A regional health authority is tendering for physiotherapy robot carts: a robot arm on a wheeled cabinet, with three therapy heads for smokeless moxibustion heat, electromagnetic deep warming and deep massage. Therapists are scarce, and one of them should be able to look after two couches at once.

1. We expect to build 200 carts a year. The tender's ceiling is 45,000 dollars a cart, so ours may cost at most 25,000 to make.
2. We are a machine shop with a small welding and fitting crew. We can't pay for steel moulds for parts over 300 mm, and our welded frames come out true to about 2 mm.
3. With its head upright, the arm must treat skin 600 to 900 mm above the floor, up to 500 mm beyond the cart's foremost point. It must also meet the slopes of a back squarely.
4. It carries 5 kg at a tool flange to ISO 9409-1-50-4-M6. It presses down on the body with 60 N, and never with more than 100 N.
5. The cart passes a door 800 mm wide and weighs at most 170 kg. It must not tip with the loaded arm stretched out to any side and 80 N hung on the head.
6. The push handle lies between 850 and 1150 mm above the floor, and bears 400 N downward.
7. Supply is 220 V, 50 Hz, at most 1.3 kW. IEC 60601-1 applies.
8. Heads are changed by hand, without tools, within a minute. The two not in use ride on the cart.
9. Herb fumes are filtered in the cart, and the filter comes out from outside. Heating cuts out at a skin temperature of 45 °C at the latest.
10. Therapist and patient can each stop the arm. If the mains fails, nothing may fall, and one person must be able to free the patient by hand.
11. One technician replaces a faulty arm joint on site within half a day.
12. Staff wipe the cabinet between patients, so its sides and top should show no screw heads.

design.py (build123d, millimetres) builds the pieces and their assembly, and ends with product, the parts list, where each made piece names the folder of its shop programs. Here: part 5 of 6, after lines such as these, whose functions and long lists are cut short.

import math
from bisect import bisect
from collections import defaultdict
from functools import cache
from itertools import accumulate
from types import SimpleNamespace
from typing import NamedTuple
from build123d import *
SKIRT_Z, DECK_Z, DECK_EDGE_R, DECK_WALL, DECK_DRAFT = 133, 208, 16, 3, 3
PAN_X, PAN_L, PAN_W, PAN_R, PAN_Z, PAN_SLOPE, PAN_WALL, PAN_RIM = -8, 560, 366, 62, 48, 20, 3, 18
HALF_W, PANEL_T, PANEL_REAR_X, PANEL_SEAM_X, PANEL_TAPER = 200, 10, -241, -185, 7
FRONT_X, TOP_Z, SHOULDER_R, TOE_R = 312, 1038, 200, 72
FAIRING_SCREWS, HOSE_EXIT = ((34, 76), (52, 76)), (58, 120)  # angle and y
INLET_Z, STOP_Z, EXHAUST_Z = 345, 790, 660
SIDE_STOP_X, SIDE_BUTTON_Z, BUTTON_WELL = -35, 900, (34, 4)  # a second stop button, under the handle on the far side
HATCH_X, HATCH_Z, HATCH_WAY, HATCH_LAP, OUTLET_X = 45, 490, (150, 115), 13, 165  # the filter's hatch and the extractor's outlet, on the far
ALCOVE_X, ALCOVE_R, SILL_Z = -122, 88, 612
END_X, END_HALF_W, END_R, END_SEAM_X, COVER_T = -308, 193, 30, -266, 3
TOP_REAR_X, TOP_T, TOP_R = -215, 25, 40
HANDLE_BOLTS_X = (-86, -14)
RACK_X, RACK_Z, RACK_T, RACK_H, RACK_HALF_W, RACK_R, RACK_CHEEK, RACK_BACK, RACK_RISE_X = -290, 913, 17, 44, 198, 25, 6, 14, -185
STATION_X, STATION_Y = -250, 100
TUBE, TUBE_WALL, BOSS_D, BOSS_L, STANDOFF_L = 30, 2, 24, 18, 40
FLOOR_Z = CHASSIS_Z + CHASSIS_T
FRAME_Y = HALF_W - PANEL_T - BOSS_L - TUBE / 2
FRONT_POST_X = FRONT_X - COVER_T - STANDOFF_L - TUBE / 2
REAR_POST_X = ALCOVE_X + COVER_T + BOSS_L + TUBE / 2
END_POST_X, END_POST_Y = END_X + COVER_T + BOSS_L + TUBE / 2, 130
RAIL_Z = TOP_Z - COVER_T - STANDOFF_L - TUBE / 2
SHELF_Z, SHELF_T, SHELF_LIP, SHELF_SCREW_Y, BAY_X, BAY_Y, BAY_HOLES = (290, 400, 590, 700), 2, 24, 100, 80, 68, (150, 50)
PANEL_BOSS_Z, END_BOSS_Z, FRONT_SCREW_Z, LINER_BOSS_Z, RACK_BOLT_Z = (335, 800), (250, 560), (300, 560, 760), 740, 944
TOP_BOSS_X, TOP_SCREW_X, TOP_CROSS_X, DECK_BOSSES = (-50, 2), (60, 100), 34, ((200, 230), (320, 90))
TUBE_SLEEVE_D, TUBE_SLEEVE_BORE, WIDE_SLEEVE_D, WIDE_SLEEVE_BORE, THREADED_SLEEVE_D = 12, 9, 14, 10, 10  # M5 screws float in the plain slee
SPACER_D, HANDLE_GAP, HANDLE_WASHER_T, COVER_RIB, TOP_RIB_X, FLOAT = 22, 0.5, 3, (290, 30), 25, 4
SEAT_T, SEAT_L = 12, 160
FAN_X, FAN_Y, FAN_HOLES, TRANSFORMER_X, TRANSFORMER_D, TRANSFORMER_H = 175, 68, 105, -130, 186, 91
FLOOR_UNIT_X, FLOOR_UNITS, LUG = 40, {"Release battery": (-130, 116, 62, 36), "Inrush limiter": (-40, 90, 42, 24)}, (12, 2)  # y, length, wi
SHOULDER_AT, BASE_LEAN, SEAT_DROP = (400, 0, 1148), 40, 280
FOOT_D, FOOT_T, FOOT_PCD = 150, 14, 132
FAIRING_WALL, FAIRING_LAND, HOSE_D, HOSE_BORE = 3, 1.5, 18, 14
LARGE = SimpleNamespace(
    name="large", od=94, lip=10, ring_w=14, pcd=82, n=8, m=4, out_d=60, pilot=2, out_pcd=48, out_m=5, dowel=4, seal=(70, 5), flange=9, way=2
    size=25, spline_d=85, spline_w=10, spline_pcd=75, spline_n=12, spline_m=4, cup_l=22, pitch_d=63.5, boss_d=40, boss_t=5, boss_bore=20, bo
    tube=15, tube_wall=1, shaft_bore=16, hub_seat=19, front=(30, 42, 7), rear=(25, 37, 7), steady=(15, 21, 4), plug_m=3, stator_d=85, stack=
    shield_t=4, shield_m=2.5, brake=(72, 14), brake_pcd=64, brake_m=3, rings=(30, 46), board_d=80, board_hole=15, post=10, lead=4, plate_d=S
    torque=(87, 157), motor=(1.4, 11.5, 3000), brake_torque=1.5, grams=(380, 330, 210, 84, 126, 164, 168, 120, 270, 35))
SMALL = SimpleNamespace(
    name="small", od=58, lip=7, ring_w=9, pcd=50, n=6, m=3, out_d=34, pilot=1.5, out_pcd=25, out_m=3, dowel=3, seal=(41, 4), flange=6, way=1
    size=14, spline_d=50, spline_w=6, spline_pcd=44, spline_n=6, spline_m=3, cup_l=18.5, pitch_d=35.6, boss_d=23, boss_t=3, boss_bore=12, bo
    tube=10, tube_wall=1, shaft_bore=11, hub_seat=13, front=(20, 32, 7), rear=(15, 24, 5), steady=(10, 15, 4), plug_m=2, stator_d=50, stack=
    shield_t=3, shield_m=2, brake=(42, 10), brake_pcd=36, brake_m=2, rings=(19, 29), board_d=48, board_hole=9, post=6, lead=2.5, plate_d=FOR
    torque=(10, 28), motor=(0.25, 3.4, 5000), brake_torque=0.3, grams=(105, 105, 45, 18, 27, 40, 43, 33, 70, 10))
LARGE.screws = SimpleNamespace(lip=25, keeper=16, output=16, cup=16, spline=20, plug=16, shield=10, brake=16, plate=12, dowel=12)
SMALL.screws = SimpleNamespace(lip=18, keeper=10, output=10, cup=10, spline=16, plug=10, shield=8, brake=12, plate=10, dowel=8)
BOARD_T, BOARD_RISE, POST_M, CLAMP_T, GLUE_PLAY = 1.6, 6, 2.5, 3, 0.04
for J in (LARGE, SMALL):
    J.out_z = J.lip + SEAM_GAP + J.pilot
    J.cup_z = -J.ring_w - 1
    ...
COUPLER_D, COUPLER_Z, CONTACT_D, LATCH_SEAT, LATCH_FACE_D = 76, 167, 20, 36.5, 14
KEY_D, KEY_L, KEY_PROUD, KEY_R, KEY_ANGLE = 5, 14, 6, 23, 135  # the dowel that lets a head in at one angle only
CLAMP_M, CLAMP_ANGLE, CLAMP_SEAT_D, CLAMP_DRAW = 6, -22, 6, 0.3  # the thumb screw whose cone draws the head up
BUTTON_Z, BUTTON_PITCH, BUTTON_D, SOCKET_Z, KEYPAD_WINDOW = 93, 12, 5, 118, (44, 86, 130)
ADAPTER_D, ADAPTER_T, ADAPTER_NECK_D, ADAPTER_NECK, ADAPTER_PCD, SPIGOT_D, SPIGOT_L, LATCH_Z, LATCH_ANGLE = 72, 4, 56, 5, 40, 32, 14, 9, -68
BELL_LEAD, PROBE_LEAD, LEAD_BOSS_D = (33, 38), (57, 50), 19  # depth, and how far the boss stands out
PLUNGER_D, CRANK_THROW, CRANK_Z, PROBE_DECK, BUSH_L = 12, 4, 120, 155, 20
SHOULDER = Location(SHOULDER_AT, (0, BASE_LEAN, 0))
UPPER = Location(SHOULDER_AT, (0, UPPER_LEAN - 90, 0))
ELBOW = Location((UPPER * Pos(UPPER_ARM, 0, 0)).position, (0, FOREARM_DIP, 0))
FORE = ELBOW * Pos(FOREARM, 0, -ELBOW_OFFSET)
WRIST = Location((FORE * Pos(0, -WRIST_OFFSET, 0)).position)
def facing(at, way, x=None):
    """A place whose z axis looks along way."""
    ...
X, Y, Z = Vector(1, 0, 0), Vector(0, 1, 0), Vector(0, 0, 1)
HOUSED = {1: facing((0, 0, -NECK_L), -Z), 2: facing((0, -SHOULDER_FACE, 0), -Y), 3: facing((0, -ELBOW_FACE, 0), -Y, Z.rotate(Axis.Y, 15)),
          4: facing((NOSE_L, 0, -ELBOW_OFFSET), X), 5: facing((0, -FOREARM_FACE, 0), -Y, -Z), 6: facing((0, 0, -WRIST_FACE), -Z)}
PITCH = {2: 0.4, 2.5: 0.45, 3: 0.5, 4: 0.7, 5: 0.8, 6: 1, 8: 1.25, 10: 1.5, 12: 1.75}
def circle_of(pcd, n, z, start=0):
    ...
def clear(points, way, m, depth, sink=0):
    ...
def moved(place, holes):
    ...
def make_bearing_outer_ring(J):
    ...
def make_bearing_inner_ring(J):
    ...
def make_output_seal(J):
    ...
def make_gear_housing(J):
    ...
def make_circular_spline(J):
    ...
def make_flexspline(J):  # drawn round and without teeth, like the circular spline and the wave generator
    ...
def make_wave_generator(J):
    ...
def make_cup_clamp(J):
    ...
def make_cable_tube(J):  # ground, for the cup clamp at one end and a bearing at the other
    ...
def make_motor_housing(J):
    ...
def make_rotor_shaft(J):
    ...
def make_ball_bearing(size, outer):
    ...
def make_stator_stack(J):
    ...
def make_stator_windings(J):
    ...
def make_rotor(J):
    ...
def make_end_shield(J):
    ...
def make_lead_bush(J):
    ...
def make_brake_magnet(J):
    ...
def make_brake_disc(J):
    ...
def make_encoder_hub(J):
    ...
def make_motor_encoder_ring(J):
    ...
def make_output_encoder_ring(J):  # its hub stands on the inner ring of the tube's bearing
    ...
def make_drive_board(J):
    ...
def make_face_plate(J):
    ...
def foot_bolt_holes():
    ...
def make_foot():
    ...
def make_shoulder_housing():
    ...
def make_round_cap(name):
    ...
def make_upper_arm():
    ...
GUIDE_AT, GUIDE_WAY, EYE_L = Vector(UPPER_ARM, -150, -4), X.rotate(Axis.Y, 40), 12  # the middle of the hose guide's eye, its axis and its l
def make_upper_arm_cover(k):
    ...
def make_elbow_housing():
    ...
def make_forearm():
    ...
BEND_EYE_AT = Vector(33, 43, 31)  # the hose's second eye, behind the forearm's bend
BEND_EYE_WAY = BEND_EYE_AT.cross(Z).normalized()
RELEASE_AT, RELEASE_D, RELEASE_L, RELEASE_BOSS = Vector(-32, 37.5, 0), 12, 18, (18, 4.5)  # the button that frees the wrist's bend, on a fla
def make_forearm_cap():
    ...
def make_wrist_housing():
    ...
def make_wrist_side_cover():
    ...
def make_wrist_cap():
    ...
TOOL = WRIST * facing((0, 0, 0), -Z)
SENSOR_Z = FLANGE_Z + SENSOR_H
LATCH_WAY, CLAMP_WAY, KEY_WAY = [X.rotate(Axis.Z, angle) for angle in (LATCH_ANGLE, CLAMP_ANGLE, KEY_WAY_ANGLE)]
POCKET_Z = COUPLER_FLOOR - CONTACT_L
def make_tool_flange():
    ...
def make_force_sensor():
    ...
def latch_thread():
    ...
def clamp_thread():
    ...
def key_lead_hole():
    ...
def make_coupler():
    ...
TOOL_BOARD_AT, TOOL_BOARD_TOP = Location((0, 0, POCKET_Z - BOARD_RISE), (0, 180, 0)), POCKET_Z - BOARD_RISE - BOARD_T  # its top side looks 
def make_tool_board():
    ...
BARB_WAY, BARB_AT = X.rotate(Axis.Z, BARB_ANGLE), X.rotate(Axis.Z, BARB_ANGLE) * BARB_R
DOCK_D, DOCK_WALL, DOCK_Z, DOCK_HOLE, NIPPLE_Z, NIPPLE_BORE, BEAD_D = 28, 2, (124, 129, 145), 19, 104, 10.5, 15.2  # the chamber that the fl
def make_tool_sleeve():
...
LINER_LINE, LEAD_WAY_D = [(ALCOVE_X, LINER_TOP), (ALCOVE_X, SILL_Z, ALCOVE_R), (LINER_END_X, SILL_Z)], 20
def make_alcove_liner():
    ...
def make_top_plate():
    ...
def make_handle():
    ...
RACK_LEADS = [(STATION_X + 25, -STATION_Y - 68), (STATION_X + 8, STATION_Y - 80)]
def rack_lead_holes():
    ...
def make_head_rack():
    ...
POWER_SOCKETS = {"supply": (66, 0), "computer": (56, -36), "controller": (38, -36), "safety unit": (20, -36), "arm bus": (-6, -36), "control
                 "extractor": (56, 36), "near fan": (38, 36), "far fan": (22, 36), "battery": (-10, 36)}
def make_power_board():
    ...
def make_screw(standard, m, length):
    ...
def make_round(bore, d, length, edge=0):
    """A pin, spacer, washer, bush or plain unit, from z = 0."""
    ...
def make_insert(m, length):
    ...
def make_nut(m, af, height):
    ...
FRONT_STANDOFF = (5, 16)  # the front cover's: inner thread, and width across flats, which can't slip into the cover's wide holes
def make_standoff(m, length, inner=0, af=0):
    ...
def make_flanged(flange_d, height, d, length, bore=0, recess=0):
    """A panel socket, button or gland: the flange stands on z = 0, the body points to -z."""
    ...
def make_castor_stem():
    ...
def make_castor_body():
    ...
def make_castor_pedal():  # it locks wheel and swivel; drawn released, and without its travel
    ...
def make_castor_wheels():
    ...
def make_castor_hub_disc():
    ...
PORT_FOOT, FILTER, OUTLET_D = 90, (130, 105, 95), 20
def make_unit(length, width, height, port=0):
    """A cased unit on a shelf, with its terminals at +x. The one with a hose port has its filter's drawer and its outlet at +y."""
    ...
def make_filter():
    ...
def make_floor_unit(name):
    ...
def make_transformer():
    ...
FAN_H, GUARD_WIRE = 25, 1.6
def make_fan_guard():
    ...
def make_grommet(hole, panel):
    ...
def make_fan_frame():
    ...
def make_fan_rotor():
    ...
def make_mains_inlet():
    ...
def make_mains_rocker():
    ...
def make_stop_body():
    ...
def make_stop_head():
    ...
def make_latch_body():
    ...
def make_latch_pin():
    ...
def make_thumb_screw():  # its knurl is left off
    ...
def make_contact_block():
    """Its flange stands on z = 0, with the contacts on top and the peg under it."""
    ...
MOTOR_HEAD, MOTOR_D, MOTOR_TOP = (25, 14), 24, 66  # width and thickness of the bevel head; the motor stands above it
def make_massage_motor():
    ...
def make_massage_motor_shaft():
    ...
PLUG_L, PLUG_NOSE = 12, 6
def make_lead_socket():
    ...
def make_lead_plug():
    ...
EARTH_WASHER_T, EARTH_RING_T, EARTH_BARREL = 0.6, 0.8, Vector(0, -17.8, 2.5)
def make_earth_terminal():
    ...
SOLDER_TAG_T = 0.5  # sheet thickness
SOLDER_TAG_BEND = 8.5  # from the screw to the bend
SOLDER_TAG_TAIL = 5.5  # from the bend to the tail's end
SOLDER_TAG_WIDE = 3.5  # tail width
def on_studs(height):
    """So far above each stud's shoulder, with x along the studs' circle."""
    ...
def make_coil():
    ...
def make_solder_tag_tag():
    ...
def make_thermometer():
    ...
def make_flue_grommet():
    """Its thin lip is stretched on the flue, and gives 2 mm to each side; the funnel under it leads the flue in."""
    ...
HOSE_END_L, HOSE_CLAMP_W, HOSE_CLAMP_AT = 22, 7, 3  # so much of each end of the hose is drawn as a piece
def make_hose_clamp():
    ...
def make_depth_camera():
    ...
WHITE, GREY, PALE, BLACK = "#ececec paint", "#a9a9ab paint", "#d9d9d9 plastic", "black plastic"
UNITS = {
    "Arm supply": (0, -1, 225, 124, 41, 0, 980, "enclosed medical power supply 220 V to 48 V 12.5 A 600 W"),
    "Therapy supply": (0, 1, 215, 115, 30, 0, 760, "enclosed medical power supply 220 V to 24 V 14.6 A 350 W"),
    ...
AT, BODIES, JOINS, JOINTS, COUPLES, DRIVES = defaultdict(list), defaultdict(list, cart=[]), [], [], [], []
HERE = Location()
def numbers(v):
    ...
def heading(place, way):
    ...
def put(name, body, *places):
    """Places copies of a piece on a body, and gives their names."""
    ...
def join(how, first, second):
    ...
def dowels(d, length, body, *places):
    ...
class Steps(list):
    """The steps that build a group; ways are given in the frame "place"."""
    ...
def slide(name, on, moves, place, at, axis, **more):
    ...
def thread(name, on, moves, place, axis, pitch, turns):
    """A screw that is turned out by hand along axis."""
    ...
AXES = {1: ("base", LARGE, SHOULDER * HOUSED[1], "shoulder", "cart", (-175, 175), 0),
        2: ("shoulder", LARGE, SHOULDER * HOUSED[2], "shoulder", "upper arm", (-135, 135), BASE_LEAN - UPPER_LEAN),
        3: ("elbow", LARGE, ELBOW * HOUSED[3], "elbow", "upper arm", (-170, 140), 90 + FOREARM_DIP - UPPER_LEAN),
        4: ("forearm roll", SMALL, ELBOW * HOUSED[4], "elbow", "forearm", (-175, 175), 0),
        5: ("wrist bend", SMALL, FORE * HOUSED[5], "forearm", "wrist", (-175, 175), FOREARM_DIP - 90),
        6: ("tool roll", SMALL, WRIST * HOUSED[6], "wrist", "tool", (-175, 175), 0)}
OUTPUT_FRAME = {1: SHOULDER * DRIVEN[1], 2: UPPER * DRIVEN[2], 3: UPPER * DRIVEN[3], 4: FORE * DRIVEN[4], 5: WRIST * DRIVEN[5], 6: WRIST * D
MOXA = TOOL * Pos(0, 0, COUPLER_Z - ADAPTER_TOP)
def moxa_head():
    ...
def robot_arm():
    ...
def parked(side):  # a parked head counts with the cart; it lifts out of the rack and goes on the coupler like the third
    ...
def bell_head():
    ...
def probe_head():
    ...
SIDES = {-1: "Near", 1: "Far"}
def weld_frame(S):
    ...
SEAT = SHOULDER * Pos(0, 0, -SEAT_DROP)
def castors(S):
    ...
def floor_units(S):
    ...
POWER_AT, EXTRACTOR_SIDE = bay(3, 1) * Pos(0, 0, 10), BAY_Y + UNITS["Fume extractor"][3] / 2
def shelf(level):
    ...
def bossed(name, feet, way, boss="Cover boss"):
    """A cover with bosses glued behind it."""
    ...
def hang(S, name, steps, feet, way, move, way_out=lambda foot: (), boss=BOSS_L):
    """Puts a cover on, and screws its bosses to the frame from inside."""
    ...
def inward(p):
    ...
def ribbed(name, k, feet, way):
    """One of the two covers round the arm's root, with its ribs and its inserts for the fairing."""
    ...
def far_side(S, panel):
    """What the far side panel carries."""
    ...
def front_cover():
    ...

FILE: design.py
def cart():
    S = Steps("cart")
    weld_frame(S)
    S.add("Ballast", -Z, 110)
    S.lock(10, 40, ballast_holes())
    floor_units(S)
    S.add("Belly pan", -Z, 100)
    S.add("Pan sleeve", -Z, 10, [facing(h.at, -Z) for h in pan_holes()])
    S.screw(5, 12, moved(Pos(0, 0, -1), pan_holes()), "ISO7380")
    castors(S)
    deck, _ = bossed("Base cover", deck_bosses_at(DECK_Z - DECK_WALL), -Z, "Deck boss")
    S.lead_in(S.group("deck", deck), Z * 500, X * 12, Z * 420)
    S.screw(5, 20, deck_screw_holes(), "SEMS")
    for level, z in enumerate(SHELF_Z):
        S.lead_in(S.group(f"shelf {level + 1}", shelf(level)), Z * 5, X * 520)
        S.screw(4, 8, moved(Pos(0, 0, z), shelf_screw_holes()))
    S.add("Front standoff", X, 10, [facing(h.at - X * (COVER_T + STANDOFF_L), X) for h in front_cover_holes()])

    for s, side in SIDES.items():
        feet = [(x, s * (HALF_W - PANEL_T), z) for x in (FRONT_POST_X, REAR_POST_X) for z in PANEL_BOSS_Z]
        steps, panel = bossed(side + " side panel", feet, -Y * s)
        join("glue", panel, steps.add(side + " edge trim", -Y * s, 30))
        if s > 0:
            far_side(steps, panel)
        hang(S, side.lower() + " side", steps, feet, -Y * s, Y * s * 120, lambda p: [inward(p) * 1.8, X * math.copysign(260, p.X)])

    feet = [(END_X + COVER_T, s * END_POST_Y, z) for s in SIDES for z in END_BOSS_Z]
    steps, cover = bossed("End cover", feet, X)
    backing = steps.add("Port backing", Y, 20)
    join("glue", backing, cover + steps.add("Port strip", -Y, 20))
    *pads, hand_stop = [facing(p, -Y) for p in ports_at(-END_HALF_W)]
    steps.add("Port socket", -Y, 30, pads)
    steps.add("Hand stop socket", -Y, 30, hand_stop)
    steps.add("Panel nut M16", Y, 25, [facing(p, Y) for p in ports_at(2 * COVER_T - END_HALF_W)])
    hang(S, "end", steps, feet, X, -X * 160)

    feet = [(ALCOVE_X + COVER_T, s * FRAME_Y, LINER_BOSS_Z) for s in SIDES]
    steps, liner = bossed("Alcove liner", feet, X)
    join("snap", steps.add("Liner grommet", -X, 20, facing((ALCOVE_X, 0, LEAD_WAY_Z), -X)), liner)
    hang(S, "liner", steps, feet, X, Z * 440, lambda p: (inward(p), X * 420))
    S.add("Rack spacer", -X, 30, [facing((ALCOVE_X, s * FRAME_Y, RACK_BOLT_Z), X) for s in SIDES])
    join("glue", S.add("Head rack", -X, 200), S.add("Rack bush", Z, 20, [Pos(h.at - Z * RACK_T) for h in rack_lead_holes()]))
    for hole in clear([(REAR_POST_X + TUBE / 2 + HANDLE_WASHER_T, s * FRAME_Y, RACK_BOLT_Z) for s in SIDES], -X, 6, TUBE):
        from_above = (inward(hole.at) * 1.5, Z * 120)
        S.lead_in(put("Handle washer", "cart", facing(hole.at, -X)), X * 10, *from_above)
        S.lock(6, 65, [hole], then=from_above)
    bolts = lambda s, y: [Vector(x, s * y, RAIL_Z) for x in HANDLE_BOLTS_X]
    for s in SIDES:
        S.add("Handle spacer", Y * s, 40, [facing(p, Y * s) for p in bolts(s, FRAME_Y + TUBE / 2)])
    S.add("Handle", -X, 320)
    for s in SIDES:
        heads = bolts(s, FRAME_Y - TUBE / 2 - HANDLE_WASHER_T)
        S.add("Handle washer", -Y * s, 10, [facing(p, Y * s) for p in heads])
        S.lock(6, 70, clear(heads, Y * s, 6, TUBE))
    feet, under_the_seat = [(x, s * FRAME_Y, TOP_Z - TOP_T) for x in TOP_BOSS_X for s in SIDES], lambda p: (inward(p) * 1.4, -Z * 110, X * 420)
    hang(S, "top", bossed("Top plate", feet, -Z)[0], feet, -Z, Z * 60, under_the_seat)

    up = outward(BASE_LEAN)
    join("press", ["Arm seat-1"], S.fit(dowels(6, 24, "cart", *[SEAT * Pos(p) for p in circle_of(FOOT_PCD, 2, -SEAT_T, 90)]), up, 30))
    S.fit(S.group("arm", robot_arm()), up, 150)
    for hole in moved(OUTPUT_FRAME[1], foot_bolt_holes()):
        S.lock(8, 25, [hole], then=[(Z if hole.at.Z > SEAT.position.Z else X) * 160])
    feet = [(x, s * FRAME_Y, TOP_Z - COVER_T) for x in TOP_SCREW_X for s in SIDES]
    steps, cover = ribbed("Shoulder cover", 0, [(TOP_RIB_X, 0, TOP_Z - COVER_T)], -Z)
    join("glue", cover, steps.add("Shoulder boss", -Z, 60, [facing(p, -Z) for p in feet]))
    hang(S, "shoulder cover", steps, feet, -Z, Z * 80, under_the_seat, STANDOFF_L)
    S.fit(S.group("front", front_cover()), X, 160)
    S.screw(5, 10, front_cover_holes(), "SEMS")
    for s, side in SIDES.items():
        S.lead_in(put(side + " fairing", "cart", HERE), up * 8, Y * s * 220)
        S.screw(3, 8, fairing_holes(s))
        for k, (angle, _) in enumerate(FAIRING_SCREWS, 1):
            join("press", [side + " fairing-1"], S.add(f"{side} fairing plug {k}", outward(angle), 30))

    for name, head in (("bell head", bell_head), ("probe head", probe_head)):
        S.lead_in(S.group(name, head()), Z * 2.5, -X * 140)
    S.fit(S.group("moxa head", moxa_head()), -Z, 40)
    latch = TOOL * facing(latch_thread()[0].at, LATCH_WAY)
    S.fit(put("Latch body", "tool", latch) + put("Latch pin", "latch", latch), heading(TOOL, LATCH_WAY), 30)
    slide("latch", "tool", "latch", latch, (0, 0, 0), Z, range=[0, 5], holds_by=["Latch pin-1", "Latch body-1"])
    clamp = TOOL * facing(clamp_thread()[0].at, CLAMP_WAY)
    S.fit(put("Thumb screw", "thumb screw", clamp), heading(TOOL, CLAMP_WAY), 30)
    thread("head clamp", "tool", "thumb screw", clamp, Z, PITCH[CLAMP_M], 25)
    slide("head change", "tool", "moxa head", TOOL, (0, 0, COUPLER_Z), Z, range=[0, SPIGOT_L + 6], comes_out=True, after={"latch": 5, "head clamp": 3 * 360}, holds_by=["Latch pin-1", "Head adapter-3"])
    return S


ORDER = list(cart())

# ======== Cables and the hose. Only the hose and the two head leads show
# 220 V 50 Hz, 6 A: inlet (switch, two 8 A slow fuses, filter) -> inrush limiter -> isolating transformer -> arm supply, therapy supply and generator. Earth: inlet -> ring terminal on the chassis.
# 48 V, 12.5 A: arm supply -> the two contactors of the safety unit -> power cable through every joint's cable tube, from drive board to drive board. All its cores are 0.5 mm2 (AWG 20), one to each 6.5 A contact:
#   three for 48 V and four for ground up to joint 4, whose board fuses the wrist with 8 A; two and three from there on. The wrist draws 4 A at its joints' rated torque and speed, and 9 A for a moment at their peak.
#   Each board feeds its motor (11.5 A rated and 18 A peak on three 6.5 A contacts a phase, or 3.4 A and 5.5 A on two of 3 A; phase leads) and its brake (24 V by PWM, brake leads), and reads its two encoder rings directly.
# 24 V, 14.6 A: therapy supply -> power board, with a fuse for each output -> computer, arm controller, safety unit, fume extractor, both fans, the battery's charger, the probe's lead, and the
#   bus cable, which carries CAN and the tool's 24 V (3 A, 7.1 A for a second; 5 A slow fuse) through every joint to the tool board in the coupler.
# The tool board feeds the force sensor and reads the four keys and the tool socket. It switches the coupler's contacts, which are dead until a seated head closes its two coding pads:
#   two pins a pole carry the heater, the coil or the massage motor, and are cut if the shunt reads over 4 A for a second;
#   the other eight carry 24 V and CAN for camera and skin thermometer, the two codes, the head's reading (temperature, or the motor's speed) and the set value for speed or power.
# The heater is pulsed to hold the skin at the set warmth, under the limit of its Pt1000, and is cut at 42 C on the skin or when the thermometer falls silent; the arm then lifts the head.
# The bell's board takes either feed through a switch that the other one shuts, reads the eight studs' thermistors and the coil's, passes the set value on, and reports the hottest stud. It cuts the coil at 42 C or at an open thermistor;
#   tool board and generator cut their feed at 43 C. The coil feeds the studs, by turns one pole and the other.
# The side leads have four cores (24 V, return, set value, reading), and serve the bell from the generator and the probe from the power board, in the rack and in the hand.
# The two lower ports carry only the generator's floating pad outputs. The upper one takes the patient's hand switch, and is wired to the safety unit alone, whose stop circuits stay open while it is unplugged.
# Either stop button, or the hand switch, opens the safety unit's contactors, so the motors lose power and the brakes close; the unit also drops the power board's relay and the generator's interlock.
# 24 V, 0.25 A: battery (1 A fuse) -> an unbroken lead of its own through joints 1 to 4 -> the release button on the forearm's bend. While it is held, both leads of the brake of axis 5 are changed over from their board
#   to the battery, and the head is swung off the patient with about 15 N. It needs no mains and no board, wakes no drive, and leaves the five other brakes shut, so nothing can fall.
# The arm's leads are loose thin-wall cores; their crimped contacts are threaded through the tubes, and clicked into the 2 mm high plugs afterwards.
# Cables are drawn on their shortest way, without their ties, their slack and the plugs on the boards; the hose slides in its two eyes, and takes its slack from the bow over the shoulder
CABLES = []
POWER, SIGNAL, MAINS = "red rubber", "black rubber", "dark grey rubber"


def on(body, place, *points):
    return [(body, (place * Pos(Vector(p))).position) for p in points]


def cable(d, finish, *runs):
    spots = [spot for run in runs for spot in run]
    ways = [(b - a).normalized() for (_, a), (_, b) in zip(spots[:1] + spots, spots[1:] + spots[-1:])]
    CABLES.append({"d": d, "finish": finish, "through": [[body, numbers(at), numbers(way)] for (body, at), way in zip(spots, ways)]})


def swept(points, r):
    """Points along straight runs through the corners, with bends of radius r."""
    points = [Vector(p) for p in points]
    out = points[:1]
    for a, b, c in zip(points, points[1:], points[2:]):
        u, v = (b - a).normalized(), (c - b).normalized()
        half = math.radians(u.get_angle(v)) / 2
        reach = r * math.tan(half)
        out += [b - u * (reach + 0.3), b + (v - u).normalized() * (r / math.cos(half) - r), b + v * (reach + 0.3)]
    return out + points[-1:]


def wire(d, finish, *corners, body="cart", place=HERE):
    cable(d, finish, on(body, place, *swept(corners, 3.2 * d)))


def pair(d, apart, *corners, **where):
    """Two cores side by side."""
    for s, finish in ((1, POWER), (-1, SIGNAL)):
        wire(d, finish, *[Vector(p) + apart * s * (d / 2 + 0.1) for p in corners], **where)


LARGE.cable, LARGE.tube_socket, SMALL.cable, SMALL.tube_socket, TUBE_SOCKET_ANGLE = 4, 20, 3, 13, 30

def through_joint(k, side):
    """From the socket on the board of joint k, through its cable tube, to its output."""
    _, J, place, case, out, *_ = AXES[k]
    r, off, high = 3 * J.cable + 0.3, side * (J.cable / 2 + 0.1), J.board_z - BOARD_T - J.cable - 1
    return on(case, place * Rot(0, 0, TUBE_SOCKET_ANGLE), *swept([(J.tube_socket + 1, off, high), (0, off, high), (0, off, J.encoder_z + 12)], r)) + on(out, OUTPUT_FRAME[k], (0, off, -5), (0, off, J.out_z + 2))


def link_socket(k, side, *points):
    """Points in the cartridge's frame, as (radius, z), on the way to the socket at the board's rim."""
    _, J, place, case, *_ = AXES[k]
    return on(case, place, *[(side * (J.cable / 2 + 0.1), -r, z) for r, z in points])


for k, (_, J, place, case, *_) in AXES.items():
    for phase, finish in zip(circle_of(0.54 * J.lead, 3, 0), ("blue rubber", "yellow rubber", "brown rubber")):
        wire(round(0.44 * J.lead, 1), finish, *[phase + Vector(-J.lead_r, 0, z) for z in (J.shield_z + 3.5, J.board_z)], body=case, place=place)
    if k != 5:
        pair(1, Y, *[(J.brake_pcd / 2, 0, z) for z in (J.encoder_z, J.board_z)], body=case, place=place)

# The brake of axis 5 is wired through the release button
RELEASE_BACK, (brake_5, board_5) = RELEASE_AT - Y * RELEASE_L, [(HOUSED[5] * Pos(SMALL.brake_pcd / 2, 0, z)).position for z in (SMALL.encoder_z, SMALL.board_z)]
for start, *way in ((brake_5, (0, 11.5, -19), (-8, 11.5, -23), (-21, 11.5, -17), (-29, 14, -6), RELEASE_BACK + Vector(2, 0, -3)),
                    (board_5 - Z * 4, (0, 13, -24.5), (-9, 13, -26.5), (-25, 13, -19), (-33, 15, -6.5), RELEASE_BACK + Vector(-2, 0, -3))):
    cable(1.2, POWER, on("forearm", FORE, start, *way))  # two cores each

SHELF_TOP = [z + SHELF_T for z in SHELF_Z]
REAR_WAY, FRONT_WAY = SHELF_WAYS


def terminal(name, y, end=1):
    """A terminal on the front or the rear of a unit."""
    level, _, length, _, height, *_ = UNITS[name]
    return Vector(BAY_X + end * length / 2, y, SHELF_TOP[level] + height / 4)


def socket(name):
    return (POWER_AT * Pos(*POWER_SOCKETS[name], BOARD_T)).position


def to_riser(name, y, high=45, x=FRONT_WAY):
    """From a unit's terminal or a socket of the power board to the slots in the shelves."""
    if name in UNITS:
        return [p := terminal(name, y, math.copysign(1, x)), Vector(x, y, p.Z)]
    return [p := socket(name), p + Z * high, Vector(x, y, p.Z + high)]


def under_shelves(y, z):
    """From the foot of the slots to the transformer."""
    return [(FRONT_WAY, y, z), (TRANSFORMER_X + math.sqrt(TRANSFORMER_D ** 2 / 4 - y ** 2), y, z)]


for side, finish, source in ((1, POWER, to_riser("Safety unit", -30)), (-1, SIGNAL, to_riser("arm bus", 8, 60, 110)[:2])):
    large, small = side * 2.1, side * 1.6
    rise = on("cart", HERE, *swept([*source, (SEAT * Pos(0, -large * 4, -140)).position, (SEAT * Pos(0, -large, -50)).position, (SEAT * Pos(0, -large, 20)).position], 14))
    cable(4, finish, rise, through_joint(1, side)[::-1])
    top = LARGE.board_z - BOARD_T
    cable(4, finish, link_socket(1, side, (36, top), (36.5, top - 8), (40, top - 18)), link_socket(2, side, (45, top - 8), (40, top - 17), (30, top - 20), (23, top - 12), (28, top - 3), (32, top)))
    cable(4, finish, through_joint(2, side), on("upper arm", UPPER, (2, -102, large), (18, -117, large), (70, -120, large), (200, -118, large), (330, -104, large), (386, -98, large), (399, -86, large)),
          through_joint(3, side)[::-1])
    round_the_rim = swept([(22, top), (29, top - 5.5), (42.6, top - 5.5), (42.6, top + 19.3), (54, top + 19.3)], 9)
    cable(3, finish, link_socket(3, side, *[(p.X, p.Y) for p in round_the_rim]),
          on("elbow", ELBOW, (64, 28, -26 + large), (62, 10, -46 + large), (66, small, -62), (76, small, -66)), link_socket(4, side, (21, SMALL.board_z - BOARD_T)))
    cable(3, finish, through_joint(4, side), on("forearm", FORE, (-68, 0, small), (-45, 1.5, small)), link_socket(5, side, (31, -72), (25, -75.5), (22.8, -80.5), (22.6, SMALL.board_z)))
    cable(3, finish, through_joint(5, side), on("wrist", WRIST, (small, 50, 1), (small, 42.5, 9), (small, 37, 19)), link_socket(6, side, (30, -70.2), (25, -75), (22.8, -80.5), (22.6, SMALL.board_z)))
    cable(3, finish, through_joint(6, side), on("tool", TOOL, (0, small, 90), (0, small, TOOL_BOARD_TOP - 12), (0, small, TOOL_BOARD_TOP)))


def beside_the_chain(k):
    """The release lead's way through the cable tube of joint k, from the rear to the output."""
    _, J, place, case, out, *_ = AXES[k]
    off = -(J.cable / 2 + 1.2)
    return on(case, place * Rot(0, 0, TUBE_SOCKET_ANGLE), (off, 0, J.board_z), (off, 0, J.encoder_z + 12)) + on(out, OUTPUT_FRAME[k], (off, 0, -5), (off, 0, J.out_z + 2))


limiter, battery = [Vector(FLOOR_UNIT_X, FLOOR_UNITS[name][0], FLOOR_Z + FLOOR_UNITS[name][3]) for name in ("Inrush limiter", "Release battery")]
riser = [battery - X * 30, (10, battery.Y, 250), (REAR_WAY, 96, 268), (REAR_WAY, 96, 830), *[(SEAT * Pos(x, 0, z)).position for x, z in ((-12, -140), (-3.2, -50), (-3.2, 20))]]
cable(2, POWER, on("cart", HERE, *swept(riser, 14)), beside_the_chain(1)[::-1], on("shoulder", SHOULDER, (-4, 5, -59), (-7, 16, -54), (-7, 36, -54), (-7, 50, -47), (-7, 58, -30), (-5, 57, -10), (-3.2, 50, -2.5)),
      beside_the_chain(2), on("upper arm", UPPER, (-2, -104, 1.5), (14, -120, 6), (70, -120, 6), (200, -118, 6), (330, -104, 6), (381, -96, 5.5), (395, -84, 1)), beside_the_chain(3)[::-1],
      on("elbow", ELBOW * HOUSED[3], (-3.5, -5, -119), *[(-4.8, -r, z) for r, z in ((14, -122.5), (28, -121), (39, -116), (42.8, -107), (43, -99), (46, -93), (54, -91.3))]),
      on("elbow", ELBOW, (65, 28, -19), (67, 13, -33), (73, 1, -43)), beside_the_chain(4), on("forearm", FORE, (-66, -1.5, 3.5), (-54, 4, 6), (-42, 9.5, 5), (-34, 13.5, 3.5), RELEASE_BACK + Z * 3))

wire(2.5, SIGNAL, (-7, 0, SENSOR_Z - 14), (-5, 0, SENSOR_Z - 8), (-6, 0, TOOL_BOARD_TOP), body="tool", place=TOOL)
pair(2.5, X, (0, 0, POCKET_Z - BOARD_RISE), (0, 0, POCKET_Z), body="tool", place=TOOL)
wire(3, SIGNAL, (0, 5, POCKET_Z - BOARD_RISE), (0, 5, POCKET_Z), body="tool", place=TOOL)  # eight cores
key_way = key_lead_hole()[0].at
for k, (start, d) in enumerate([(KEYPAD_SOCKET + X * 9, 1.2), *[(key + X * 7, 0.8) for key in buttons_at()]]):
    lane = Z.cross(KEY_WAY) * (k - 2.5) * 1.1 - Z * 1.2 if k else Z * 2
    inside = [key_way + lane + KEY_WAY * 6, key_way + lane - KEY_WAY * 20]
    pair(d, Z if k else Z.cross(KEY_WAY), start, *[start + X * 4 + Z * 3] * bool(k), *inside, Vector(inside[1].X + 5, inside[1].Y + 2, TOOL_BOARD_TOP - 0.5 * bool(k)), body="tool", place=TOOL)
for d, y in ((1.8, -1), (1, 1.2)):  # the heater, and its Pt1000
    pair(d, X, (-4, 4 + y, 2), (-4, 4 + y, 30), *[LEAD_NECK_AT + Vector(0, y, z) for z in (70, BURNER_TOP - 6)], body="moxa head", place=MOXA)
wire(2.5, SIGNAL, (0, 0, 2), (0, 0, SIGHT_TOP - THERMOMETER[1]), body="moxa head", place=MOXA)  # four cores
wire(2.5, SIGNAL, (5, -5, 2), (5, -5, 19), (72, -30, 19), (CAMERA_AT * Pos(0, 0, -19)).position, (CAMERA_AT * Pos(0, 0, -10)).position, body="moxa head", place=MOXA)  # four cores


def bell_socket(name, z=BOARD_T):
    r, angle = BELL_SOCKETS[name]
    return (BELL_BOARD_AT * Pos((X * r).rotate(Axis.Z, angle) + Z * z)).position


def down_the_bell(name, r):
    """From so far off the axis in the waist to a socket on top of the bell's board."""
    at = bell_socket(name)
    way = Vector(at.X, at.Y).normalized()
    return [way * r + Z * 85, at - Z * 14, at]


bell, probe, lead_end = {"place": parked(-1)}, {"place": parked(1)}, lambda lead: Vector(0, lead[1] - 8, lead[0])
pair(1.8, X, (0, -3, 2), *down_the_bell("arm", 3), **bell)
wire(2.5, SIGNAL, (3, 2, 2), *down_the_bell("signals", 4), **bell)  # set value, reading and the two codes
wire(3.5, SIGNAL, lead_end(BELL_LEAD), (0, 9, BELL_LEAD[0]), *down_the_bell("lead", 12), **bell)  # the side lead's four cores
pair(1.8, X, coil_socket := bell_socket("coil", 0), coil_socket + Vector(0, -6, BOARD_RISE), **bell)
pair(1, X, coil_socket + Y * 2.5, coil_socket + Vector(0, -3.5, BOARD_RISE), **bell)  # the coil's set value and thermistor
for k, (tag, stud) in enumerate(zip(on_studs(STUD_WASHER[2]), stud_places())):
    eye, top, out = (tag * Pos(SOLDER_TAG_BEND + SOLDER_TAG_TAIL - SOLDER_TAG_WIDE / 2, 0, SOLDER_TAG_T)).position, stud.position + Z * STUD_TOP, Vector(stud.position.X, stud.position.Y).normalized()
    wire(1, (POWER, SIGNAL)[k % 2], eye, eye - Z * 5, Vector(eye.X, eye.Y).normalized() * COIL[1] / 2 + Z * (eye.Z - 5), **bell)
    pair(0.7, Z.cross(out), top, top - Z * 5, out * THERMISTOR_SOCKET_R + Z * (COIL_TOP - BOARD_RISE), **bell)
for d, y, z in ((1.5, 0, 0), (1, -2.5, 2)):  # the motor's 24 V, and its set value and speed
    pair(d, X, (0, y, 2), (0, y, 20), (0, y - 9, 38), (0, y - 9, CRANK_Z - MOTOR_TOP), **probe)
    pair(d, X, lead_end(PROBE_LEAD) + Z * z, (0, 0.5, PROBE_LEAD[0] + z), **probe)

# The two head leads rise through the rack and enter the cabinet behind the handle
for side, plug, lead, (x, y), end in ((-1, "bell plug", BELL_LEAD, RACK_LEADS[0], to_riser("Generator", -30, x=REAR_WAY)), (1, "probe plug", PROBE_LEAD, RACK_LEADS[1], to_riser("probe", 20, 90, REAR_WAY)[:2])):
    start = (parked(side) * Pos(0, lead[1] + PLUG_L, lead[0])).position
    way = swept([start, (STATION_X, y, start.Z), (x, y, RACK_Z - 4), (x, y, LEAD_WAY_Z - 15), (ALCOVE_X - 40, 3 * side, LEAD_WAY_Z), (REAR_WAY, 3 * side, LEAD_WAY_Z), *end[::-1]], 16)
    cable(5, PALE, on(plug, HERE, way[0]), on("cart", HERE, *way[1:]))

INLET_BACK, STOP_BACK = FRONT_X - 26, FRONT_X - 45
wire(6, MAINS, (INLET_BACK, -5, INLET_Z), (FRONT_WAY, -5, INLET_Z), (FRONT_WAY, -5, 200), limiter + Vector(30, 0, 26), limiter + X * 30)
wire(6, MAINS, limiter - X * 30, limiter + Vector(-30, 0, 26), under_shelves(-30, 200)[1])
wire(3, "green rubber", (INLET_BACK, 6, INLET_Z), (FRONT_WAY, 6, INLET_Z), (FRONT_WAY, 6, 190), (100, 6, 190), (EARTH_AT.X, 40, 190), EARTH_AT + EARTH_BARREL + Vector(0, -20, EARTH_WASHER_T), EARTH_AT + EARTH_BARREL + Z * EARTH_WASHER_T)
for name, y, lane in (("Arm supply", -60, -50), ("Therapy supply", 60, 50), ("Generator", -75, -70)):
    wire(6, MAINS, *to_riser(name, y), *under_shelves(lane, 215))
for d, finish, first, second in ((6, POWER, ("Arm supply", -92), ("Safety unit", -92)), (6, POWER, ("Therapy supply", 28), ("supply", 28, 60)), (4, POWER, ("Computer", 40), ("computer", 40)),
                                 (4, POWER, ("Arm controller", -40), ("controller", -40, 35)), (4, POWER, ("Fume extractor", 45), ("extractor", 48, 35)), (3, SIGNAL, ("Arm controller", -28), ("controller bus", -12, 55)),
                                 (4, SIGNAL, ("Generator", -50), ("Computer", 16)), (4, SIGNAL, ("Arm controller", -58), ("Safety unit", -58)),
                                 (4, SIGNAL, ("Generator", -102), ("Safety unit", -102))):
    wire(d, finish, *to_riser(*first), *to_riser(*second)[::-1])
wire(4, SIGNAL, *to_riser("Arm controller", -14), *to_riser("Computer", 22)[::-1])
wire(4, POWER, socket("safety unit"), socket("safety unit") + Z * 30, (socket("safety unit").X, -18, socket("safety unit").Z + 30))
wire(4, SIGNAL, (STOP_BACK, 0, STOP_Z), (FRONT_WAY + 4, 0, STOP_Z), *to_riser("Safety unit", -45)[::-1])
side_stop, stop_input = side_button_holes()[0].at - Y * (BUTTON_WELL[1] + 45), terminal("Safety unit", -40, -1)
wire(4, SIGNAL, side_stop, side_stop - Y * 25, (-40, stop_input.Y, 840), stop_input - X * 30, stop_input)
wire(3, POWER, *to_riser("battery", 84, x=REAR_WAY), (REAR_WAY, 84, 275), (30, battery.Y, 258), battery - X * 10)
for s, side in SIDES.items():
    pair(1.4, Y, *to_riser(side.lower() + " fan", s * 18, 70), (FRONT_WAY, s * 18, FLOOR_Z + FAN_H))
*pads, hand_stop = ports_at(22 - END_HALF_W)
for k, at in enumerate(pads):
    pad = terminal("Generator", 8 * k - 110, -1)
    wire(4, PALE, at, at + Y * 14, (-200, -130, at.Z), pad - X * 30, pad)
wire(4, SIGNAL, hand_stop, hand_stop + Y * 14, (-200, -130, hand_stop.Z), (REAR_WAY, -80, hand_stop.Z), *to_riser("Safety unit", -80, x=REAR_WAY)[::-1])
cable(OUTLET_D + 6, "#d2d2d2 rubber", on("cart", HERE, (OUTLET_X, EXTRACTOR_SIDE + 8, HATCH_Z), (OUTLET_X, HALF_W - 28, HATCH_Z)))  # the filtered air leaves the cabinet

HOSE_AT, HOSE_TOP = on_curve(*HOSE_EXIT), BARB_AT + Z * (DOCK_Z[0] - HOSE_END_L)
cable(HOSE_D, "#d2d2d2 rubber",
      on("cart", HERE, (FRONT_WAY, BAY_Y, SHELF_TOP[1] + PORT_FOOT + 24 + HOSE_END_L), (FRONT_WAY, BAY_Y, 620), (FRONT_WAY, 85, 710), (FRONT_WAY, 110, 800), (223, 120, 872)),
      on("cart", SEAT, SEAT_HOSE - Z * SEAT_T / 2), on("cart", HERE, HOSE_AT, (324, 120, 992), (340, 120, 1066), (351, 109, 1152)),
      on("shoulder", HERE, (362, 80, 1199)), on("upper arm", HERE, (376, 0, 1241), (437, -110, 1303), (480, -152, 1341), (551, -168, 1392), (615, -160, 1431)), on("upper arm", UPPER, GUIDE_AT),
      on("upper arm", HERE, (699, -143, 1452), (724, -121, 1456)), on("elbow", HERE, (763, -31, 1466), (779, 29, 1451), (799, 74, 1408), (830, 94, 1317)),
      on("forearm", FORE, *[BEND_EYE_AT + BEND_EYE_WAY * s * EYE_L / 2 for s in (-1, 1)]), on("forearm", HERE, (914, 15, 1251)),
      on("wrist", HERE, (922, -21, 1246), (908, -64, 1235)), on("tool", HERE, (896, -86, 1205)), on("tool", TOOL, HOSE_TOP - Z * 6, HOSE_TOP))

if __name__ == "__main__":
    assembly = Compound(children=[
        AT["Chassis"][0] * make_chassis(),  # Chassis-1
        *[at * make_tube("Front post") for at in AT["Front post"]],  # Front post
        *[at * make_tube("Rear post") for at in AT["Rear post"]],  # Rear post
        *[at * make_tube("End post") for at in AT["End post"]],  # End post
        AT["Sill tube"][0] * make_tube("Sill tube"),  # Sill tube-1
        *[at * make_tube("Cross tube") for at in AT["Cross tube"]],  # Cross tube
        *[at * make_tube("Top rail") for at in AT["Top rail"]],  # Top rail
        *[at * make_tube("Slope rail") for at in AT["Slope rail"]],  # Slope rail
        AT["Arm seat"][0] * make_arm_seat(),  # Arm seat-1
        AT["Ballast"][0] * make_ballast(),  # Ballast-1
        AT["Belly pan"][0] * make_belly_pan(),  # Belly pan-1
        AT["Base cover"][0] * make_base_cover(),  # Base cover-1
        *[at * make_boss(DECK_BOSS_L) for at in AT["Deck boss"]],  # Deck boss
        *[at * make_shelf() for at in AT["Shelf"]],  # Shelf
        AT["Power board"][0] * make_power_board(),  # Power board-1
        AT["Near side panel"][0] * make_side_panel(-1),  # Near side panel-1
        *[at * make_boss(BOSS_L) for at in AT["Cover boss"]],  # Cover boss
        AT["Near edge trim"][0] * make_edge_trim(-1),  # Near edge trim-1
        AT["Far side panel"][0] * make_side_panel(1),  # Far side panel-1
        AT["Far edge trim"][0] * make_edge_trim(1),  # Far edge trim-1
        AT["Filter hatch"][0] * make_filter_hatch(),  # Filter hatch-1
        AT["End cover"][0] * make_end_cover(),  # End cover-1
        AT["Port backing"][0] * make_port_backing(),  # Port backing-1
        AT["Port strip"][0] * make_port_strip(),  # Port strip-1
        AT["Alcove liner"][0] * make_alcove_liner(),  # Alcove liner-1
        *[at * make_spacer(RACK_SPACER_L) for at in AT["Rack spacer"]],  # Rack spacer
        AT["Head rack"][0] * make_head_rack(),  # Head rack-1
        *[at * make_spacer(HANDLE_SPACER_L) for at in AT["Handle spacer"]],  # Handle spacer
        AT["Handle"][0] * make_handle(),  # Handle-1
        AT["Top plate"][0] * make_top_plate(),  # Top plate-1
        AT["Shoulder housing"][0] * make_shoulder_housing(),  # Shoulder housing-1
        *[at * make_gear_housing(LARGE) for at in AT["Large gear housing"]],  # Large gear housing
        *[at * make_cup_clamp(LARGE) for at in AT["Large cup clamp"]],  # Large cup clamp
        *[at * make_cable_tube(LARGE) for at in AT["Large cable tube"]],  # Large cable tube
        *[at * make_motor_housing(LARGE) for at in AT["Large motor housing"]],  # Large motor housing
        *[at * make_rotor_shaft(LARGE) for at in AT["Large rotor shaft"]],  # Large rotor shaft
        *[at * make_end_shield(LARGE) for at in AT["Large end shield"]],  # Large end shield
        *[at * make_encoder_hub(LARGE) for at in AT["Large encoder hub"]],  # Large encoder hub
        *[at * make_drive_board(LARGE) for at in AT["Large drive board"]],  # Large drive board
        *[at * make_face_plate(LARGE) for at in AT["Large face plate"]],  # Large face plate
        AT["Foot"][0] * make_foot(),  # Foot-1
        AT["Shoulder cap"][0] * make_round_cap("Shoulder cap"),  # Shoulder cap-1
        AT["Upper arm"][0] * make_upper_arm(),  # Upper arm-1
        AT["Elbow housing"][0] * make_elbow_housing(),  # Elbow housing-1
        *[at * make_gear_housing(SMALL) for at in AT["Small gear housing"]],  # Small gear housing
        *[at * make_cup_clamp(SMALL) for at in AT["Small cup clamp"]],  # Small cup clamp
        *[at * make_cable_tube(SMALL) for at in AT["Small cable tube"]],  # Small cable tube
        *[at * make_motor_housing(SMALL) for at in AT["Small motor housing"]],  # Small motor housing
        *[at * make_rotor_shaft(SMALL) for at in AT["Small rotor shaft"]],  # Small rotor shaft
        *[at * make_end_shield(SMALL) for at in AT["Small end shield"]],  # Small end shield
        *[at * make_encoder_hub(SMALL) for at in AT["Small encoder hub"]],  # Small encoder hub
        *[at * make_drive_board(SMALL) for at in AT["Small drive board"]],  # Small drive board
        AT["Small face plate"][0] * make_face_plate(SMALL),  # Small face plate-1
        AT["Elbow cap"][0] * make_round_cap("Elbow cap"),  # Elbow cap-1
        AT["Upper arm root cover"][0] * make_upper_arm_cover(0),  # Upper arm root cover-1
        AT["Upper arm elbow cover"][0] * make_upper_arm_cover(1),  # Upper arm elbow cover-1
        AT["Forearm"][0] * make_forearm(),  # Forearm-1
        AT["Forearm cap"][0] * make_forearm_cap(),  # Forearm cap-1
        AT["Wrist housing"][0] * make_wrist_housing(),  # Wrist housing-1
        AT["Wrist cap"][0] * make_wrist_cap(),  # Wrist cap-1
        AT["Wrist side cover"][0] * make_wrist_side_cover(),  # Wrist side cover-1
        AT["Tool flange"][0] * make_tool_flange(),  # Tool flange-1
        AT["Tool sleeve"][0] * make_tool_sleeve(),  # Tool sleeve-1
        AT["Coupler"][0] * make_coupler(),  # Coupler-1
        AT["Tool board"][0] * make_tool_board(),  # Tool board-1
        AT["Keypad"][0] * make_keypad(),  # Keypad-1
        AT["Hose holder"][0] * make_hose_holder(),  # Hose holder-1
        AT["Shoulder cover"][0] * make_shoulder_cover(),  # Shoulder cover-1
        *[at * make_boss(STANDOFF_L) for at in AT["Shoulder boss"]],  # Shoulder boss
        *[at * make_cover_rib() for at in AT["Cover rib"]],  # Cover rib
        AT["Front cover"][0] * make_front_cover(),  # Front cover-1
        AT["Near fairing"][0] * make_fairing(-1),  # Near fairing-1
        AT["Far fairing"][0] * make_fairing(1),  # Far fairing-1
        AT["Near fairing plug 1"][0] * make_fairing_plug(-1, 0),  # Near fairing plug 1-1
        AT["Near fairing plug 2"][0] * make_fairing_plug(-1, 1),  # Near fairing plug 2-1
        AT["Far fairing plug 1"][0] * make_fairing_plug(1, 0),  # Far fairing plug 1-1
        AT["Far fairing plug 2"][0] * make_fairing_plug(1, 1),  # Far fairing plug 2-1
        AT["Bell shell"][0] * make_bell_shell(),  # Bell shell-1
        AT["Bell ring"][0] * make_bell_ring(),  # Bell ring-1
        AT["Stud carrier"][0] * make_stud_carrier(),  # Stud carrier-1
        *[at * make_stud() for at in AT["Stud"]],  # Stud
        AT["Bell board"][0] * make_bell_board(),  # Bell board-1
        *[at * make_head_adapter() for at in AT["Head adapter"]],  # Head adapter
        AT["Probe nose"][0] * make_probe_nose(),  # Probe nose-1
        AT["Plunger"][0] * make_plunger(),  # Plunger-1
        AT["Massage tip"][0] * make_massage_tip(),  # Massage tip-1
        AT["Motor bracket"][0] * make_motor_bracket(),  # Motor bracket-1
        AT["Crank"][0] * make_crank(),  # Crank-1
        AT["Probe shell"][0] * make_probe_shell(),  # Probe shell-1
        AT["Moxa shell"][0] * make_moxa_shell(),  # Moxa shell-1
        AT["Insulator"][0] * make_insulator(),  # Insulator-1
        AT["Burner cup"][0] * make_burner_cup(),  # Burner cup-1
        AT["Sight tube"][0] * make_sight_tube(),  # Sight tube-1
        AT["Flue tube"][0] * make_flue_tube(),  # Flue tube-1
        AT["Herb holder"][0] * make_herb_holder(),  # Herb holder-1
        AT["Moxa cup"][0] * make_moxa_cup(),  # Moxa cup-1
        AT["Heater guard"][0] * make_heater_guard(),  # Heater guard-1
        AT["Moxa lid"][0] * make_moxa_lid(),  # Moxa lid-1
        *[at * make_nut(12, 19, 10) for at in AT["Weld nut M12"]],  # Weld nut M12
        *[at * make_round(TUBE_SLEEVE_BORE, TUBE_SLEEVE_D, TUBE) for at in AT["Tube sleeve"]],  # Tube sleeve
        *[at * make_round(WIDE_SLEEVE_BORE, WIDE_SLEEVE_D, TUBE) for at in AT["Wide tube sleeve"]],  # Wide tube sleeve
        *[at * make_round(4, THREADED_SLEEVE_D, TUBE) for at in AT["Threaded sleeve"]],  # Threaded sleeve
        AT["Transformer"][0] * make_transformer(),  # Transformer-1
        AT["Release battery"][0] * make_floor_unit("Release battery"),  # Release battery-1
        AT["Inrush limiter"][0] * make_floor_unit("Inrush limiter"),  # Inrush limiter-1
        *[at * make_fan_frame() for at in AT["Fan frame"]],  # Fan frame
        *[at * make_fan_rotor() for at in AT["Fan rotor"]],  # Fan rotor
        *[at * make_fan_guard() for at in AT["Fan guard"]],  # Fan guard
        AT["Earth washer"][0] * make_round(5.3, 10, EARTH_WASHER_T),  # Earth washer-1
        AT["Earth terminal"][0] * make_earth_terminal(),  # Earth terminal-1
        *[at * make_flanged(12, 1, 7.8, PAN_WALL, bore=5.3) for at in AT["Pan sleeve"]],  # Pan sleeve
        *[at * make_castor_stem() for at in AT["Castor stem"]],  # Castor stem
        *[at * make_castor_body() for at in AT["Castor body"]],  # Castor body
        *[at * make_castor_pedal() for at in AT["Castor pedal"]],  # Castor pedal
        *[at * make_castor_wheels() for at in AT["Castor wheels"]],  # Castor wheels
        *[at * make_castor_hub_disc() for at in AT["Castor hub disc"]],  # Castor hub disc
        *[at * make_slot_edging() for at in AT["Slot edging"]],  # Slot edging
        AT["Arm supply"][0] * make_unit(*UNITS["Arm supply"][2:6]),  # Arm supply-1
        AT["Therapy supply"][0] * make_unit(*UNITS["Therapy supply"][2:6]),  # Therapy supply-1
        AT["Generator"][0] * make_unit(*UNITS["Generator"][2:6]),  # Generator-1
        AT["Fume extractor"][0] * make_unit(*UNITS["Fume extractor"][2:6]),  # Fume extractor-1
        AT["Carbon filter"][0] * make_filter(),  # Carbon filter-1
        AT["Arm controller"][0] * make_unit(*UNITS["Arm controller"][2:6]),  # Arm controller-1
        AT["Computer"][0] * make_unit(*UNITS["Computer"][2:6]),  # Computer-1
        AT["Safety unit"][0] * make_unit(*UNITS["Safety unit"][2:6]),  # Safety unit-1
        *[at * make_standoff(4, 10) for at in AT["Standoff M4x10"]],  # Standoff M4x10
        *[at * make_nut(4, 7, 3.2) for at in AT["Nut M4"]],  # Nut M4

        *[at * make_standoff(4, STANDOFF_L, *FRONT_STANDOFF) for at in AT["Front standoff"]],  # Front standoff
        *[at * make_flanged(22, 2, 16, 22, recess=14) for at in AT["Port socket"]],  # Port socket
        AT["Hand stop socket"][0] * make_flanged(22, 2, 16, 22, recess=14),  # Hand stop socket-1
        *[at * make_nut(16, 19, 3) for at in AT["Panel nut M16"]],  # Panel nut M16
        AT["Liner grommet"][0] * make_grommet(LEAD_WAY_D, COVER_T),  # Liner grommet-1
        *[at * make_round(5.2, 7.9, RACK_T) for at in AT["Rack bush"]],  # Rack bush
        *[at * make_round(6.4, 17, HANDLE_WASHER_T) for at in AT["Handle washer"]],  # Handle washer
        *[at * make_round(0, 6, 24, 0.3) for at in AT["Dowel 6x24"]],  # Dowel 6x24
        *[at * make_bearing_inner_ring(LARGE) for at in AT["Large bearing inner ring"]],  # Large bearing inner ring
        *[at * make_bearing_outer_ring(LARGE) for at in AT["Large bearing outer ring"]],  # Large bearing outer ring
        *[at * make_round(0, 4, 12, 0.3) for at in AT["Dowel 4x12"]],  # Dowel 4x12
        *[at * make_flexspline(LARGE) for at in AT["Large flexspline"]],  # Large flexspline
        *[at * make_round(0, LARGE.dowel, LARGE.screws.dowel, 0.3) for at in AT["Large cup dowel"]],  # Large cup dowel
        *[at * make_circular_spline(LARGE) for at in AT["Large circular spline"]],  # Large circular spline
        *[at * make_ball_bearing(LARGE.front, outer=True) for at in AT["Bearing 6806 outer ring"]],  # Bearing 6806 outer ring
        *[at * make_ball_bearing(LARGE.front, outer=False) for at in AT["Bearing 6806 inner ring"]],  # Bearing 6806 inner ring
        *[at * make_wave_generator(LARGE) for at in AT["Large wave generator"]],  # Large wave generator
        *[at * make_stator_stack(LARGE) for at in AT["Large stator stack"]],  # Large stator stack
        *[at * make_stator_windings(LARGE) for at in AT["Large stator windings"]],  # Large stator windings
        *[at * make_rotor(LARGE) for at in AT["Large rotor"]],  # Large rotor
        *[at * make_ball_bearing(LARGE.rear, outer=True) for at in AT["Bearing 6805 outer ring"]],  # Bearing 6805 outer ring
        *[at * make_ball_bearing(LARGE.rear, outer=False) for at in AT["Bearing 6805 inner ring"]],  # Bearing 6805 inner ring
        *[at * make_lead_bush(LARGE) for at in AT["Large lead bush"]],  # Large lead bush
        *[at * make_brake_magnet(LARGE) for at in AT["Large brake magnet"]],  # Large brake magnet
        *[at * make_brake_disc(LARGE) for at in AT["Large brake disc"]],  # Large brake disc
        *[at * make_ball_bearing(LARGE.steady, outer=True) for at in AT["Bearing 6702 outer ring"]],  # Bearing 6702 outer ring
        *[at * make_ball_bearing(LARGE.steady, outer=False) for at in AT["Bearing 6702 inner ring"]],  # Bearing 6702 inner ring
        *[at * make_motor_encoder_ring(LARGE) for at in AT["Large motor encoder ring"]],  # Large motor encoder ring
        *[at * make_output_encoder_ring(LARGE) for at in AT["Large output encoder ring"]],  # Large output encoder ring
        *[at * make_standoff(2.5, 6) for at in AT["Standoff M2.5x6"]],  # Standoff M2.5x6
        *[at * make_output_seal(LARGE) for at in AT["Large output seal"]],  # Large output seal
        *[at * make_standoff(2.5, 10) for at in AT["Standoff M2.5x10"]],  # Standoff M2.5x10
        *[at * make_bearing_inner_ring(SMALL) for at in AT["Small bearing inner ring"]],  # Small bearing inner ring
        *[at * make_bearing_outer_ring(SMALL) for at in AT["Small bearing outer ring"]],  # Small bearing outer ring
        *[at * make_round(0, 3, 8, 0.3) for at in AT["Dowel 3x8"]],  # Dowel 3x8
        *[at * make_flexspline(SMALL) for at in AT["Small flexspline"]],  # Small flexspline
        *[at * make_round(0, SMALL.dowel, SMALL.screws.dowel, 0.3) for at in AT["Small cup dowel"]],  # Small cup dowel
        *[at * make_circular_spline(SMALL) for at in AT["Small circular spline"]],  # Small circular spline
        *[at * make_ball_bearing(SMALL.front, outer=True) for at in AT["Bearing 6804 outer ring"]],  # Bearing 6804 outer ring
        *[at * make_ball_bearing(SMALL.front, outer=False) for at in AT["Bearing 6804 inner ring"]],  # Bearing 6804 inner ring
        *[at * make_wave_generator(SMALL) for at in AT["Small wave generator"]],  # Small wave generator
        *[at * make_stator_stack(SMALL) for at in AT["Small stator stack"]],  # Small stator stack
        *[at * make_stator_windings(SMALL) for at in AT["Small stator windings"]],  # Small stator windings
        *[at * make_rotor(SMALL) for at in AT["Small rotor"]],  # Small rotor
        *[at * make_ball_bearing(SMALL.rear, outer=True) for at in AT["Bearing 6802 outer ring"]],  # Bearing 6802 outer ring
        *[at * make_ball_bearing(SMALL.rear, outer=False) for at in AT["Bearing 6802 inner ring"]],  # Bearing 6802 inner ring
        *[at * make_lead_bush(SMALL) for at in AT["Small lead bush"]],  # Small lead bush
        *[at * make_brake_magnet(SMALL) for at in AT["Small brake magnet"]],  # Small brake magnet
        *[at * make_brake_disc(SMALL) for at in AT["Small brake disc"]],  # Small brake disc
        *[at * make_ball_bearing(SMALL.steady, outer=True) for at in AT["Bearing 6700 outer ring"]],  # Bearing 6700 outer ring
        *[at * make_ball_bearing(SMALL.steady, outer=False) for at in AT["Bearing 6700 inner ring"]],  # Bearing 6700 inner ring
        *[at * make_motor_encoder_ring(SMALL) for at in AT["Small motor encoder ring"]],  # Small motor encoder ring
        *[at * make_output_encoder_ring(SMALL) for at in AT["Small output encoder ring"]],  # Small output encoder ring
        *[at * make_output_seal(SMALL) for at in AT["Small output seal"]],  # Small output seal
        *[at * make_insert(2, 3) for at in AT["Insert M2x3"]],  # Insert M2x3
        AT["Dowel 6x14"][0] * make_round(0, 6, 14, 0.3),  # Dowel 6x14-1
        AT["Force sensor"][0] * make_force_sensor(),  # Force sensor-1
        AT["Spring contact block"][0] * make_contact_block(),  # Spring contact block-1
        AT["Dowel 5x14"][0] * make_round(0, KEY_D, KEY_L, 0.3),  # Dowel 5x14-1
        *[at * make_flanged(6, 1, BUTTON_D - 0.1, 7) for at in AT["Key"]],  # Key
        AT["Tool socket"][0] * make_flanged(15, 1.6, 12, 9, recess=9),  # Tool socket-1
        *[at * make_nut(12, 14, 3) for at in AT["Panel nut M12"]],  # Panel nut M12
        AT["Flue grommet"][0] * make_flue_grommet(),  # Flue grommet-1
        *[at * make_round(HOSE_BORE, HOSE_D, HOSE_END_L) for at in AT["Hose end"]],  # Hose end
        *[at * make_hose_clamp() for at in AT["Hose clamp"]],  # Hose clamp
        *[at * make_insert(3, 3) for at in AT["Insert M3x3"]],  # Insert M3x3
        AT["Hose grommet"][0] * make_grommet(HOSE_WAY_D, COVER_T + 0.5),  # Hose grommet-1
        AT["Mains inlet"][0] * make_mains_inlet(),  # Mains inlet-1
        AT["Mains rocker"][0] * make_mains_rocker(),  # Mains rocker-1
        *[at * make_stop_body() for at in AT["Stop button body"]],  # Stop button body
        *[at * make_stop_head() for at in AT["Stop button head"]],  # Stop button head
        AT["Release button"][0] * make_flanged(15, 2, RELEASE_D, RELEASE_L, recess=10),  # Release button-1
        AT["Outlet bulkhead"][0] * make_flanged(32, 2, 22, 28, bore=16),  # Outlet bulkhead-1
        AT["Hatch film"][0] * make_hatch_film(),  # Hatch film-1
        *[at * make_nut(22, 27, 3) for at in AT["Panel nut M22"]],  # Panel nut M22
        *[at * make_lead_socket() for at in AT["Lead socket"]],  # Lead socket
        *[at * make_lead_plug() for at in AT["Lead plug"]],  # Lead plug
        AT["Coil"][0] * make_coil(),  # Coil-1
        *[at * make_round(*STUD_WASHER) for at in AT["Washer M8"]],  # Washer M8
        *[at * make_nut(STUD_M, *STUD_NUT) for at in AT["Thin nut M8x1, thread lock"]],  # Thin nut M8x1, thread lock
        *[at * make_round(0, THERMISTOR_D, stud_holes()[0].depth - 0.1) for at in AT["Stud thermistor"]],  # Stud thermistor
        *[at * make_solder_tag_tag() for at in AT["Solder tag"]],  # Solder tag
        *[at * make_contact_block() for at in AT["Pad contact block"]],  # Pad contact block
        AT["Plunger bush"][0] * make_round(PLUNGER_D, PLUNGER_D + 4, BUSH_L, 0.3),  # Plunger bush-1
        AT["Massage motor"][0] * make_massage_motor(),  # Massage motor-1
        AT["Massage motor shaft"][0] * make_massage_motor_shaft(),  # Massage motor shaft-1
        AT["Bearing 693 inner ring"][0] * make_ball_bearing(ROLLER, outer=False),  # Bearing 693 inner ring-1
        AT["Bearing 693 outer ring"][0] * make_ball_bearing(ROLLER, outer=True),  # Bearing 693 outer ring-1
        AT["Depth camera"][0] * make_depth_camera(),  # Depth camera-1
        AT["Heater"][0] * make_heater(),  # Heater-1
        *[at * make_flanged(*HEAT_BUSH) for at in AT["Heat bush"]],  # Heat bush
        AT["Skin thermometer"][0] * make_thermometer(),  # Skin thermometer-1
        AT["Ash gauze"][0] * make_round(GUARD_D - 2 * GAUZE_T, GUARD_D, GUARD_Z - GAUZE_TOP),  # Ash gauze-1
        AT["Latch body"][0] * make_latch_body(),  # Latch body-1
        AT["Latch pin"][0] * make_latch_pin(),  # Latch pin-1
        AT["Thumb screw"][0] * make_thumb_screw(),  # Thumb screw-1
        *[at * make_screw("ISO4762", 10, 40) for at in AT["Cap screw M10x40, thread lock"]],  # Cap screw M10x40, thread lock
        AT["Cap screw M8x100, thread lock"][0] * make_screw("ISO4762", 8, 100),  # Cap screw M8x100, thread lock-1
        *[at * make_screw("ISO4762", 4, 35) for at in AT["Cap screw M4x35"]],  # Cap screw M4x35
        AT["Cap screw M5x10"][0] * make_screw("ISO4762", 5, 10),  # Cap screw M5x10-1
        *[at * make_screw("ISO7380", 5, 12) for at in AT["Button screw M5x12"]],  # Button screw M5x12
        *[at * make_screw("SEMS", 5, 20) for at in AT["Washer screw M5x20"]],  # Washer screw M5x20
        *[at * make_screw("ISO4762", 4, 10) for at in AT["Cap screw M4x10"]],  # Cap screw M4x10
        *[at * make_screw("ISO4762", 4, 6) for at in AT["Cap screw M4x6"]],  # Cap screw M4x6
        *[at * make_screw("ISO4762", 4, 8) for at in AT["Cap screw M4x8"]],  # Cap screw M4x8
        *[at * make_screw("SEMS", 5, 45) for at in AT["Washer screw M5x45"]],  # Washer screw M5x45
        *[at * make_screw("ISO4762", 6, 65) for at in AT["Cap screw M6x65, thread lock"]],  # Cap screw M6x65, thread lock
        *[at * make_screw("ISO4762", 6, 70) for at in AT["Cap screw M6x70, thread lock"]],  # Cap screw M6x70, thread lock
        *[at * make_screw("ISO4762", 4, 16) for at in AT["Cap screw M4x16, thread lock"]],  # Cap screw M4x16, thread lock
        *[at * make_screw("ISO4762", 5, 16) for at in AT["Cap screw M5x16, thread lock"]],  # Cap screw M5x16, thread lock
        *[at * make_screw("ISO4762", 3, 16) for at in AT["Cap screw M3x16, thread lock"]],  # Cap screw M3x16, thread lock
